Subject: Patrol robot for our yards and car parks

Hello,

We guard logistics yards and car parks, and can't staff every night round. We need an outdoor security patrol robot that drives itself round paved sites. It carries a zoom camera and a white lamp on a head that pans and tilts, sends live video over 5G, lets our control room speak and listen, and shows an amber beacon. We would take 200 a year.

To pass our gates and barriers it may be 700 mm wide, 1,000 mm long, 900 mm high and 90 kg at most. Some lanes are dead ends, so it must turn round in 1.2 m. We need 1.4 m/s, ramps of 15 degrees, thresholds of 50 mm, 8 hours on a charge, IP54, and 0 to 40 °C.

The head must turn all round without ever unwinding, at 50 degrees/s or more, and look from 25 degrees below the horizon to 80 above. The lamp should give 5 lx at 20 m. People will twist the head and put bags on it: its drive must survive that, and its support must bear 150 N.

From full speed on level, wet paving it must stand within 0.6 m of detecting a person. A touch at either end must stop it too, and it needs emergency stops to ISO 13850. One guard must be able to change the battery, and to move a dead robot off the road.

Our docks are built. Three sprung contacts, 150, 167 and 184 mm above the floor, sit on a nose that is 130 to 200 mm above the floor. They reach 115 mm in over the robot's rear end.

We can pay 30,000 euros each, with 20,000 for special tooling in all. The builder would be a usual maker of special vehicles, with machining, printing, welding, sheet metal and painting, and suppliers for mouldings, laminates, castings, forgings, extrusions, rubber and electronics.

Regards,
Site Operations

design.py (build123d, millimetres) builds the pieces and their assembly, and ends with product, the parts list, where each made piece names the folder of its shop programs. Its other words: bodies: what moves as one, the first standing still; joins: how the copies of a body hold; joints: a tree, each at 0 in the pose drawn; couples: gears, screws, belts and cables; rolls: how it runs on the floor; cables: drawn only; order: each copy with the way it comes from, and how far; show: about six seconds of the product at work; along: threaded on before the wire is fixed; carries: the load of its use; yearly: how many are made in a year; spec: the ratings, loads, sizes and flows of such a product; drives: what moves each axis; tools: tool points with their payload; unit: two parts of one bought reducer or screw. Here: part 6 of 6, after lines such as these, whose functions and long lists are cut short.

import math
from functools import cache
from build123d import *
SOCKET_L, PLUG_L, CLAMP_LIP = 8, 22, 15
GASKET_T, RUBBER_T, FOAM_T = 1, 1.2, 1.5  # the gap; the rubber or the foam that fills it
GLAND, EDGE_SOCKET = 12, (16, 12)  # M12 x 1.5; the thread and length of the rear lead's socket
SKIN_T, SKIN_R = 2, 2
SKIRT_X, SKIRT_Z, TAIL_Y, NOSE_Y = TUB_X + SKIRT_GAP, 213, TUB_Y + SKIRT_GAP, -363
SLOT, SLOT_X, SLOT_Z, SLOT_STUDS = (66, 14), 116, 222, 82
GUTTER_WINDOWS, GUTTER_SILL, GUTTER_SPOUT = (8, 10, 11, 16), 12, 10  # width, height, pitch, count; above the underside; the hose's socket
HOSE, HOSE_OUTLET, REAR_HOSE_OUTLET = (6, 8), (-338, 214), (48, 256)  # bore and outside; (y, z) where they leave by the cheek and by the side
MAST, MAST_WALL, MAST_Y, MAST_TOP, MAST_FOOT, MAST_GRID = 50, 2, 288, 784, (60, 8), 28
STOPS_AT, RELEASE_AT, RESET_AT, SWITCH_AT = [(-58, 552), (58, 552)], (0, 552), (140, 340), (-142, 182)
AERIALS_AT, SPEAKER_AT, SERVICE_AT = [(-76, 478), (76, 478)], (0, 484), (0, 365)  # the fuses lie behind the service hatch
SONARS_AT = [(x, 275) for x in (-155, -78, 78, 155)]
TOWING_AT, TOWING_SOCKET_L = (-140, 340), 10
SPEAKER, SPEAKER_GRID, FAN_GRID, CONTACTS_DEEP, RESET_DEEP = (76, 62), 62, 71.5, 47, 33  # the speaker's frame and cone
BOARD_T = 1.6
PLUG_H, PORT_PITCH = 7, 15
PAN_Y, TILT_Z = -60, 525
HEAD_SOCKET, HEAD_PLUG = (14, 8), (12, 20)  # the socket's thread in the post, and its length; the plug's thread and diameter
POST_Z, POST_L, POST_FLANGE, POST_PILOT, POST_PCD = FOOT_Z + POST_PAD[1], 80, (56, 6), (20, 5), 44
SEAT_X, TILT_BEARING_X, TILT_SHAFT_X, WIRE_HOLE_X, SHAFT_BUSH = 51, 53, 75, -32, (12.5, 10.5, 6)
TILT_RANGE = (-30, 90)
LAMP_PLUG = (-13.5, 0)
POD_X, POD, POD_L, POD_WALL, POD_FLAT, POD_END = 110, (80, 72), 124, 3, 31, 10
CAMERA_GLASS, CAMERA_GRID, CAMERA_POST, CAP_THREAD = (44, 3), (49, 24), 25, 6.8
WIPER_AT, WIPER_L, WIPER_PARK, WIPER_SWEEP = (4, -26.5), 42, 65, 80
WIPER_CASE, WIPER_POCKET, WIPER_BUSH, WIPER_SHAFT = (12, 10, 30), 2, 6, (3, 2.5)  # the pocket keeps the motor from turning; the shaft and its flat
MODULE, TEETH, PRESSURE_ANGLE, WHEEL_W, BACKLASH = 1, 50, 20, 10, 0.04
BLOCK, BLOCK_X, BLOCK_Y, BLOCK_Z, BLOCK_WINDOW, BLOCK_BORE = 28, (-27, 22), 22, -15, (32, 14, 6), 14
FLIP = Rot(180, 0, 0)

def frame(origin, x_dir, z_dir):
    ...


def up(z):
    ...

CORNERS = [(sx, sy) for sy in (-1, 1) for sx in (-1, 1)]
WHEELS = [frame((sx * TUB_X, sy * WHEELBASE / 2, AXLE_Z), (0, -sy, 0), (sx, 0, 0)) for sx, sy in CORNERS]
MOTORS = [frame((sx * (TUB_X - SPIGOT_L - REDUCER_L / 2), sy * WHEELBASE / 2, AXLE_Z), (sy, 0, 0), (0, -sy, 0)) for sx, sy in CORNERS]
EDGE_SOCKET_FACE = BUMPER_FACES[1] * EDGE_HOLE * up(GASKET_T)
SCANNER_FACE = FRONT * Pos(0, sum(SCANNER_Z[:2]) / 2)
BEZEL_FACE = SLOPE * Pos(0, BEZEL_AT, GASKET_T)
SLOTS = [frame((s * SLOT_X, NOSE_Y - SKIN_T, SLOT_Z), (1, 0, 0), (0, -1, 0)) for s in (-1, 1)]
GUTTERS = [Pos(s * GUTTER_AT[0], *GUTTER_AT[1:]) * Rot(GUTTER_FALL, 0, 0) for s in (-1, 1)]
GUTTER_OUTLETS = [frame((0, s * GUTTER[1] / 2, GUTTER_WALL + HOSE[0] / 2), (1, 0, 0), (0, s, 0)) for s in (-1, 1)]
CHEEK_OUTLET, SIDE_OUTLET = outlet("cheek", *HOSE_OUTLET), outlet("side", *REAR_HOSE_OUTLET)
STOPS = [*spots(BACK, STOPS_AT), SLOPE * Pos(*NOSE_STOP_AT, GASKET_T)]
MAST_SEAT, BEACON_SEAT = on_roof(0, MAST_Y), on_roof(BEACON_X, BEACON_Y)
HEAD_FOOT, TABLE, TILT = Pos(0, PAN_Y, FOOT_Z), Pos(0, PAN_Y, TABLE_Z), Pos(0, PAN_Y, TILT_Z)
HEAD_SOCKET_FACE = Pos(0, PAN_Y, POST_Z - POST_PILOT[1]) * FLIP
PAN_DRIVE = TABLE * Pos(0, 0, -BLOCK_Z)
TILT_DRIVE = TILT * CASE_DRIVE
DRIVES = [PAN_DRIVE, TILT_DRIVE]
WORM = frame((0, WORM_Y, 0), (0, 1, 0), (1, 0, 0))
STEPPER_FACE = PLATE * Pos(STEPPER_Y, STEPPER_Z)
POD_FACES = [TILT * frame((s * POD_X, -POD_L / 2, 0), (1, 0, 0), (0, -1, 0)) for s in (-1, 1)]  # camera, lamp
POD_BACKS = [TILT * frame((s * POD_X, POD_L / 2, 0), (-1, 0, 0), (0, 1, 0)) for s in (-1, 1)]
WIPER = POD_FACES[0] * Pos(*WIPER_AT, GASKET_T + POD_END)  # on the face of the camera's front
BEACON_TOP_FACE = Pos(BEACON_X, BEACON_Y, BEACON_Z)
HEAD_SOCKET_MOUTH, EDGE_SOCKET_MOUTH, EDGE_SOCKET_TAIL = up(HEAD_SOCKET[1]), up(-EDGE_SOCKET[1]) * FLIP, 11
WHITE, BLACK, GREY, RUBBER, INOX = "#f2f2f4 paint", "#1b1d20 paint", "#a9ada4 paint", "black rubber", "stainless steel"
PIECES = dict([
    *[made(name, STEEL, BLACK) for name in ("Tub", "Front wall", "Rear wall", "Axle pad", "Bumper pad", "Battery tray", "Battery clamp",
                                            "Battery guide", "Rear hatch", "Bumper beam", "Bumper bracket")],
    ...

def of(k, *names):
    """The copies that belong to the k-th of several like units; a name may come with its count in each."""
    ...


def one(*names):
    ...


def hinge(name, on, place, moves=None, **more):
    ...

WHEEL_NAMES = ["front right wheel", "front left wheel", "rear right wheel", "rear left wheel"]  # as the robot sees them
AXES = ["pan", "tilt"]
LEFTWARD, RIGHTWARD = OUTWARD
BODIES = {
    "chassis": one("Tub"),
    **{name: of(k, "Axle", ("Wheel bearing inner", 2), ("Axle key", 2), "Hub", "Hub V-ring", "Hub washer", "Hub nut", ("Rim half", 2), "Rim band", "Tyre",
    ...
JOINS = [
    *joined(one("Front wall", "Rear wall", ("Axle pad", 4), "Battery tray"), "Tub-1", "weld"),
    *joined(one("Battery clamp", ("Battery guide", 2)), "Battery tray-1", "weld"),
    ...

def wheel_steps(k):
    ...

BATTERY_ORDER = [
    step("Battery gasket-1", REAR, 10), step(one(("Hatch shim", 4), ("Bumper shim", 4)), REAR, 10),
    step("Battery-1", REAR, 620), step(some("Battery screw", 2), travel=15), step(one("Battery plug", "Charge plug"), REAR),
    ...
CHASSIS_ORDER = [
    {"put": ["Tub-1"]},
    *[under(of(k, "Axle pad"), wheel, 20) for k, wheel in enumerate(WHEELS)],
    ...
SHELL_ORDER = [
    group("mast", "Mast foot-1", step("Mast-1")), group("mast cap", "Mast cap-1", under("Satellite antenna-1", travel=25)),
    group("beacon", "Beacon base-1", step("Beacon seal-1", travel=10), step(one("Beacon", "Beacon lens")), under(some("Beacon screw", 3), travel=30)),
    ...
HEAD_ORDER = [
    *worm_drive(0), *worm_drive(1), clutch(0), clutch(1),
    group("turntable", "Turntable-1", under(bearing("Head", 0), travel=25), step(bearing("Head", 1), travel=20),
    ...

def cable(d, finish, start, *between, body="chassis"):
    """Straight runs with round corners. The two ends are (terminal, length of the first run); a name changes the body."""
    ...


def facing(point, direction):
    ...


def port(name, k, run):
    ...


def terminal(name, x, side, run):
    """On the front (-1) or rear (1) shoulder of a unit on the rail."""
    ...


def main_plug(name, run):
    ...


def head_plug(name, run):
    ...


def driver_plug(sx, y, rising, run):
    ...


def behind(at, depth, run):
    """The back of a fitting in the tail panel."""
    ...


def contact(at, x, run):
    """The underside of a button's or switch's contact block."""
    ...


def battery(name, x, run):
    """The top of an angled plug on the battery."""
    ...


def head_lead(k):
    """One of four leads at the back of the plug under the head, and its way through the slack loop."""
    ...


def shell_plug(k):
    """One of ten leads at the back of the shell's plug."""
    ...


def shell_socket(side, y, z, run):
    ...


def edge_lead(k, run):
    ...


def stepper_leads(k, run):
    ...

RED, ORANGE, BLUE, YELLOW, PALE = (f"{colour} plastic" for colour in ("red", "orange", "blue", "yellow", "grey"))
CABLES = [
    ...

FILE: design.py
    cable(4, YELLOW, edge_lead(1, 26), (EDGE_SOCKET_FACE * up(EDGE_SOCKET_TAIL), 6)),
    cable(4, YELLOW, (EDGE_SOCKET_FACE * EDGE_SOCKET_MOUTH * frame((6.5, 0, PLUG_L - 6), (0, 1, 0), (1, 0, 0)), 60), (-106, 290, 205), (-106, 164, 205),
          (-134, 164, 205), (-140, 274, 205), (-140, 274, 360), terminal("Safety relay", -18, 1, 22)),
    # 24 V and the stop circuit
    cable(4, BLUE, port("Converter 24 V", 1, 40), (-13, 62, 330), (-40, 116, 336), (-115, 152, 340), terminal("Circuit protector", 6, -1, 20)),
    cable(4, BLUE, terminal("Circuit protector", -5, 1, 52), terminal("Safety relay", -12, 1, 34)),
    cable(3, YELLOW, terminal("Speed monitor", 0, 1, 42), terminal("Safety relay", -6.5, 1, 42)),
    cable(3, YELLOW, terminal("Safety relay", 17.5, -1, 28), (100, 176, 366), terminal("Brake module", -9, -1, 57)),
    cable(3, YELLOW, shell_socket(1, 11, 14, 40), (135, 276, 300), (135, 276, 334), terminal("Brake module", 5, 1, 25)),
    cable(4, YELLOW, terminal("Safety relay", 18, 1, 26), terminal("Contactor", -14, 1, 40)),
    cable(3, YELLOW, terminal("Safety relay", 12, 1, 56), terminal("Precharge unit", 4, 1, 85)),
    cable(5, YELLOW, terminal("Safety relay", -7.5, -1, 28), (-100, 140, 366), (-132, 112, 340), (-132, 112, 228), (-132, 24, 228), driver_plug(-1, 0, 1, 18)),
    cable(5, YELLOW, terminal("Safety relay", 12.5, -1, 30), (-70, 140, 368), (132, 112, 360), (132, 112, 228), (132, 24, 228), driver_plug(1, 0, 1, 18)),
    cable(4, YELLOW, terminal("Safety relay", -2.5, -1, 18), (-88, 100, 356), (-92, 0, 322), main_plug("relay", 39)),
    cable(4, YELLOW, edge_lead(0, 82), (-130, -300, 130), (-138, -296, 285), (-162, -240, 296), (-162, 160, 322), (-124, 160, 348),
          terminal("Safety relay", -17.5, -1, 22)),
    cable(4, YELLOW, (SCANNER_FACE * Pos(0, -3.5, GASKET_T + 4) * FLIP, 42), (-124, -288, 165), (-130, -284, 290), (-156, -236, 304), (-156, 146, 334), (-118, 150, 366),
          terminal("Safety relay", -12.5, -1, 32)),
    # The nose's stop button has a plug of its own, and slack to reach it at the front hatch
    cable(4, YELLOW, (STOPS[2] * frame((-5, 19, 8 - CONTACTS_DEEP), (1, 0, 0), (0, 1, 0)), 46), (-90, -240, 346), (-79, -140, 358),
          terminal("Safety relay", 5, -1, 20)),
    # All on the shell's back and roof meets in one plug behind the service hatch
    cable(4, YELLOW, contact(STOPS_AT[0], 5, 40), (26, 280, 430), shell_plug(4)),
    cable(4, YELLOW, contact(STOPS_AT[1], 5, 40), (8, 280, 430), shell_plug(8)),
    cable(4, YELLOW, contact(RELEASE_AT, 0, 8), (6, 284, 505), (14, 284, 430), shell_plug(9)),
    cable(3, YELLOW, behind(TOWING_AT, EDGE_SOCKET[1] - GASKET_T, 17), (52, 304, 450), (36, 304, 505), contact(RELEASE_AT, -9, 14)),
    cable(3, YELLOW, behind(RESET_AT, RESET_DEEP - GASKET_T, 16), (-110, 284, 400), (0, 286, 400), shell_plug(0)),
    cable(4, RUBBER, (BEACON_TOP_FACE * up(GASKET_T) * FLIP, 5), *[(BEACON_SEAT * up(z)).position for z in (6, -70)], (22, 270, 440), shell_plug(6)),
    cable(4, RUBBER, behind(SONARS_AT[0], 28 - GASKET_T, 20), (152, 284, 380), (40, 286, 380), shell_plug(2)),
    *[cable(3, RUBBER, (facing((-a[0] - 3, TAIL_Y - 16, a[1] - 8.5), (0, 0, -1)), 12), (facing((-b[0] + 3, TAIL_Y - 16, b[1] - 8.5), (0, 0, -1)), 12))
      for a, b in zip(SONARS_AT, SONARS_AT[1:])],
    cable(3, RUBBER, behind(SPEAKER_AT, SKIN_T + GASKET_T + 32, 14), (16, 290, 430), shell_plug(1)),
    *[cable(3, RUBBER, behind(at, 14 - GASKET_T, 30), (20 - at[0] / 4, 280, 420), shell_plug(k)) for at, k in zip(AERIALS_AT, (3, 7))],
    cable(3, RUBBER, (Pos(0, MAST_Y, MAST_TOP - 9) * FLIP, 194), (0, 250, 570), (24, 266, 440), shell_plug(5)),
    cable(6, YELLOW, shell_socket(-1, -9, 18, 26), (-40, 276, 384), terminal("Safety relay", 0, 1, 46)),
    cable(4, RUBBER, shell_socket(-1, -2, 10, 153), (-163, 162, 284), (-112, 160, 290), (-108, 130, 310), (-70, 20, 320), main_plug("beacon", 36)),
    cable(4, RUBBER, shell_socket(-1, 4, 10, 158), (-168, 98, 300), (-112, 84, 306), (-45, 30, 312), main_plug("sonars", 28)),
    cable(3, RUBBER, shell_socket(-1, 10, 10, 163), (-173, 120, 312), (-150, 90, 320), (-150, -203, 322), port("Computer", 4, 50)),
    *[cable(3, RUBBER, shell_socket(1, 5 * k - 5, 14, 50), (148 + 4 * k, 264 + 4 * k, 282), (148 + 4 * k, 104, 282), (104 + 4 * k, 76, 308), (60, 10, 306 + 4 * k), (10 - 4 * k, -20, 304 + 4 * k),
            (10 - 4 * k, -65.5 - 15 * k, 308 + 4 * k), port("Router", 4 - k, 16 + 4 * k)) for k in range(3)],
    # 12 V; the slot lamps, the nose camera and the fan have plugs of their own, and slack to reach them at the hatches
    cable(5, RED, port("Converter 12 V", 1, 44), (-22, 90, 316), (-56, 0, 304), main_plug("supply", 22)),
    cable(5, RED, port("Converter 12 V", 0, 26), (1, 119, 332), (-76, 10, 344), (-76, -160, 344), (-122, -188, 330), port("Computer", 5, 41)),
    cable(3, RED, main_plug("router", 18), (2, -131, 304), port("Router", 0, 22)),
    cable(3, RED, main_plug("switch", 16), (-100, 20, 300), (-116, 34, 286), port("Network switch", 0, 22)),
    *[cable(3, RUBBER, main_plug(name, 50), (s * 60, -180, 334), (s * 70, -288, 334), (s * 30, -310, 270), (s * SLOT_X, -322, 262), (SLOTS[k] * up(-SKIN_T - GASKET_T - 13) * FLIP, 14))
      for k, (name, s) in enumerate((("lamp 1", -1), ("lamp 2", 1)))],
    cable(3, RUBBER, main_plug("fan", 46), (-30, 120, 348), (-30, 160, 402), (-30, 262, 402), (-80, 262, 440), (-80, 290, 410), behind((30, SERVICE_AT[1] + 30), 25 - GASKET_T, 18)),
    # CAN
    cable(4, PALE, main_plug("computer", 22), (-108, -148, 304), port("Computer", 6, 28)),
    cable(4, PALE, main_plug("inertial", 21), (-48, -32, 302), (-48, -7.5, 281), port("Inertial unit", 0, 8)),
    cable(4, PALE, main_plug("battery", 28), (-102, 101, 320), (-129, 101, 320), (-129, 101, 236), (-100, 306, 232), battery("power", 0, 55)),
    cable(4, PALE, main_plug("driver 1", 16), (-104, -158, 292), (-135, -166, 285), (-135, -166, 230), driver_plug(-1, -42, 1, 18)),
    cable(4, PALE, main_plug("driver 2", 30), (40, -150, 312), (100, -154, 312), (135, -160, 290), (135, -160, 230), driver_plug(1, -42, 1, 18)),
    # Ethernet
    cable(5, BLUE, port("Computer", 3, 61), (-142, -140, 288), port("Network switch", 2, 46)),
    cable(5, BLUE, port("Router", 5, 38), (-12, -44, 324), (-60, 50, 328), (-124, 93.5, 328), port("Network switch", 3, 28)),
    cable(5, BLUE, (SCANNER_FACE * Pos(0, 3, GASKET_T + 4) * FLIP, 30), (-110, -304, 200), (-140, -306, 282), (-154, -236, 280), (-154, 70, 272), port("Network switch", 4, 58)),
    cable(5, BLUE, (BEZEL_FACE * Pos(-18, 0, -SKIN_T - 20) * FLIP, 20), (60, -300, 254), (100, -292, 300), (-100, -290, 304), (-168, -240, 286), (-168, 80, 284),
          port("Network switch", 5, 72)),
    # To the head: four leads in one plug, which lie in a loop under the pedestal, so that the plug can be drawn up through the deck
    cable(4, BLUE, *head_lead(0), (-60, 84, 330), (-121, 140, 334), terminal("Circuit protector", 0, -1, 14)),
    cable(3, YELLOW, *head_lead(1), (-50, 50, 346), (-116, 130, 344), terminal("Circuit protector", -6, -1, 22)),
    cable(4, PALE, *head_lead(2), (-28, -20, 336), main_plug("head", 44)),
    cable(5, BLUE, *head_lead(3), (-80, 44, 336), (-128, 63.5, 330), port("Network switch", 1, 32)),

    cable(6, RUBBER, (HEAD_SOCKET_FACE * up(-HEAD_SOCKET[1]) * FLIP, 20), (Pos(0, PAN_Y, POST_Z + POST_L - 22) * FLIP, 20)),
    # In the head: the pods' cables hang in a loop before they enter the tilt shaft, and the other leads keep out of its sweep
    cable(3, BLUE, (Pos(-1, PAN_Y, POST_Z + POST_L + 5), 11), head_plug("supply", 8), body="head"),
    cable(2.5, RED, stepper_leads(0, 16), head_plug("pan motor", 8), body="head"),
    cable(2.5, RED, stepper_leads(1, 8), head_plug("tilt motor", 8), body="head"),
    cable(2.5, PALE, (PAN_DRIVE * frame((-32, 12, BLOCK_Z + 3), (1, 0, 0), (0, 1, 0)), 11), head_plug("pan encoder", 10.5), body="head"),
    cable(2.5, PALE, (TILT_DRIVE * Pos(-33, 0, BLOCK_Z + 6), 30), (-8, -82, 550), (-32, -82, 550), head_plug("tilt encoder", 9), body="head"),
    *[cable(1.2, finish, (WIPER * Pos(x, 0, WIPER_POCKET - POD_END - WIPER_CASE[2]) * FLIP, 20),
            (POD_FACES[0] * frame((WIPER_AT[0] + x, -20, -70), (1, 0, 0), (0, -1, 0)), 7), body="pods") for finish, x in ((RED, -2), (RUBBER, 2))],
    cable(3, RED, head_plug("lamp", 23.5), (-20, -42, 554), "pods", (WIRE_HOLE_X - 2.5, PAN_Y - 2.5, 556), (WIRE_HOLE_X - 2.5, PAN_Y - 2.5, TILT_Z - 3),
          (POD_X - 18, PAN_Y - 2.5, TILT_Z - 3), (POD_FACES[1] * Pos(*LAMP_PLUG, GASKET_T - BOARD_T - PLUG_H) * FLIP, 20), body="head"),
    *[cable(2.5, finish, start, *loop, "pods", (WIRE_HOLE_X + 2, PAN_Y + y, 553), (WIRE_HOLE_X + 2, PAN_Y + y, TILT_Z + z),
            (POD_BACKS[0] * Pos(-24, z, GASKET_T - CAMERA_POST - 2) * FLIP, POD_L / 2 + GASKET_T - CAMERA_POST - 2 - y), body="head")
      for finish, y, z, start, loop in ((RED, 3, -0.5, head_plug("camera", 16), [(-23, -36, 553)]),
                                        (BLUE, 0.3, -3, (Pos(1.5, PAN_Y - 1.5, POST_Z + POST_L + 5), 10), [(-14, -42, 507), (-16, -44, 556)]))],
]

product = {
    "name": "Outdoor security patrol robot",
    "yearly": 200,
    "pieces": PIECES,
    "bodies": BODIES,
    "joins": JOINS,
    "joints": [
        *[hinge(name, "chassis", Pos(wheel.position) * RIGHTWARD) for name, wheel in zip(WHEEL_NAMES, WHEELS)],
        *[hinge(f"{name} rotor", "chassis", motor) for name, motor in zip(WHEEL_NAMES, MOTORS)],
        hinge("pan", "chassis", TABLE, "head"),
        hinge("tilt", "head", TILT * LEFTWARD, "pods", range=list(TILT_RANGE)),
        hinge("wiper", "pods", WIPER, range=[0, WIPER_SWEEP]),
        *[hinge(f"{name} worm", "head", drive * WORM) for name, drive in zip(AXES, DRIVES)],
        *[hinge(f"{name} motor", "head", drive * STEPPER_FACE) for name, drive in zip(AXES, DRIVES)],
    ],
    "couples": [
        *[{"follows": f"{name} rotor", "drive": name, "ratio": 25 * sx, "between": of(k, "Motor rotor", "Reducer output"), "unit": True}
          for k, (name, (sx, _)) in enumerate(zip(WHEEL_NAMES, CORNERS))],
        *[{"follows": f"{name} worm", "drive": name, "ratio": s * TEETH, "between": of(k, "Worm", "Worm wheel")} for k, (name, s) in enumerate(zip(AXES, (-1, 1)))],
        *[{"follows": f"{name} motor", "drive": f"{name} worm", "between": of(k, "Stepper pulley", "Worm pulley"), "belt": f"Belt-{k + 1}"} for k, name in enumerate(AXES)],
    ],
    # Wheels: 0.8 N m x 25 x 0.9 at 3000 rpm. Head: 0.1 N m x 30 / 16 x 0.96 x 50 x 0.4 at 940 rpm; the worm locks itself.
    "drives": [
        *[{"joint": name, "by": of(k, "Motor stator", "Motor rotor"), "rated": 18, "peak": 40, "speed": 720, "brake": True} for k, name in enumerate(WHEEL_NAMES)],
        *[{"joint": name, "by": of(k, "Stepper", "Stepper shaft"), "rated": 3.6, "peak": 4.8, "speed": speed} for k, (name, speed) in enumerate(zip(AXES, (60, 40)))],
        {"joint": "wiper", "by": one("Wiper motor", "Wiper shaft"), "rated": 0.05, "peak": 0.15, "speed": 240},
    ],
    "tools": [{"on": "Camera front-1", "at": tuple(POD_FACES[0].position), "payload_kg": 0}],
    "rolls": {"along": [0, -1, 0], "wheels": [[name, *of(k, "Tyre")] for k, name in enumerate(WHEEL_NAMES)]},
    "carries": [{"on": ["Pedestal-1"], "newtons": 150}],
    "cables": CABLES,
    "order": CHASSIS_ORDER + SHELL_ORDER + [move for k in range(4) for move in wheel_steps(k)] + HEAD_ORDER + BATTERY_ORDER,
    "show": [
        {"move": {"roll": 500}, "seconds": 1.5},
        {"move": {"pan": 70, "tilt": -20}, "seconds": 1.3},
        {"move": {"wiper": WIPER_SWEEP}, "seconds": 0.5},
        {"move": {"wiper": 0}, "seconds": 0.5},
        {"light": True, "seconds": 0.4},
        {"move": {"pan": -110, "tilt": 50}, "seconds": 2.5},
        {"move": {"roll": 900, "pan": 0, "tilt": 0}, "seconds": 1.8},
    ],
    "spec": {"size": [620, 878, 790], "grams": 81000, "volts": 48, "ip": 54, "run_hours": 8,
             "flows": [{"of": "water", "bar": 0, "in": tuple((GUTTERS[1] * spout * up(1 - GUTTER_SPOUT)).position),
                        "out": tuple((mouth * up(SKIN_T + 2)).position), "bore": HOSE[0] - 1} for spout, mouth in zip(GUTTER_OUTLETS, (CHEEK_OUTLET, SIDE_OUTLET))]},
}
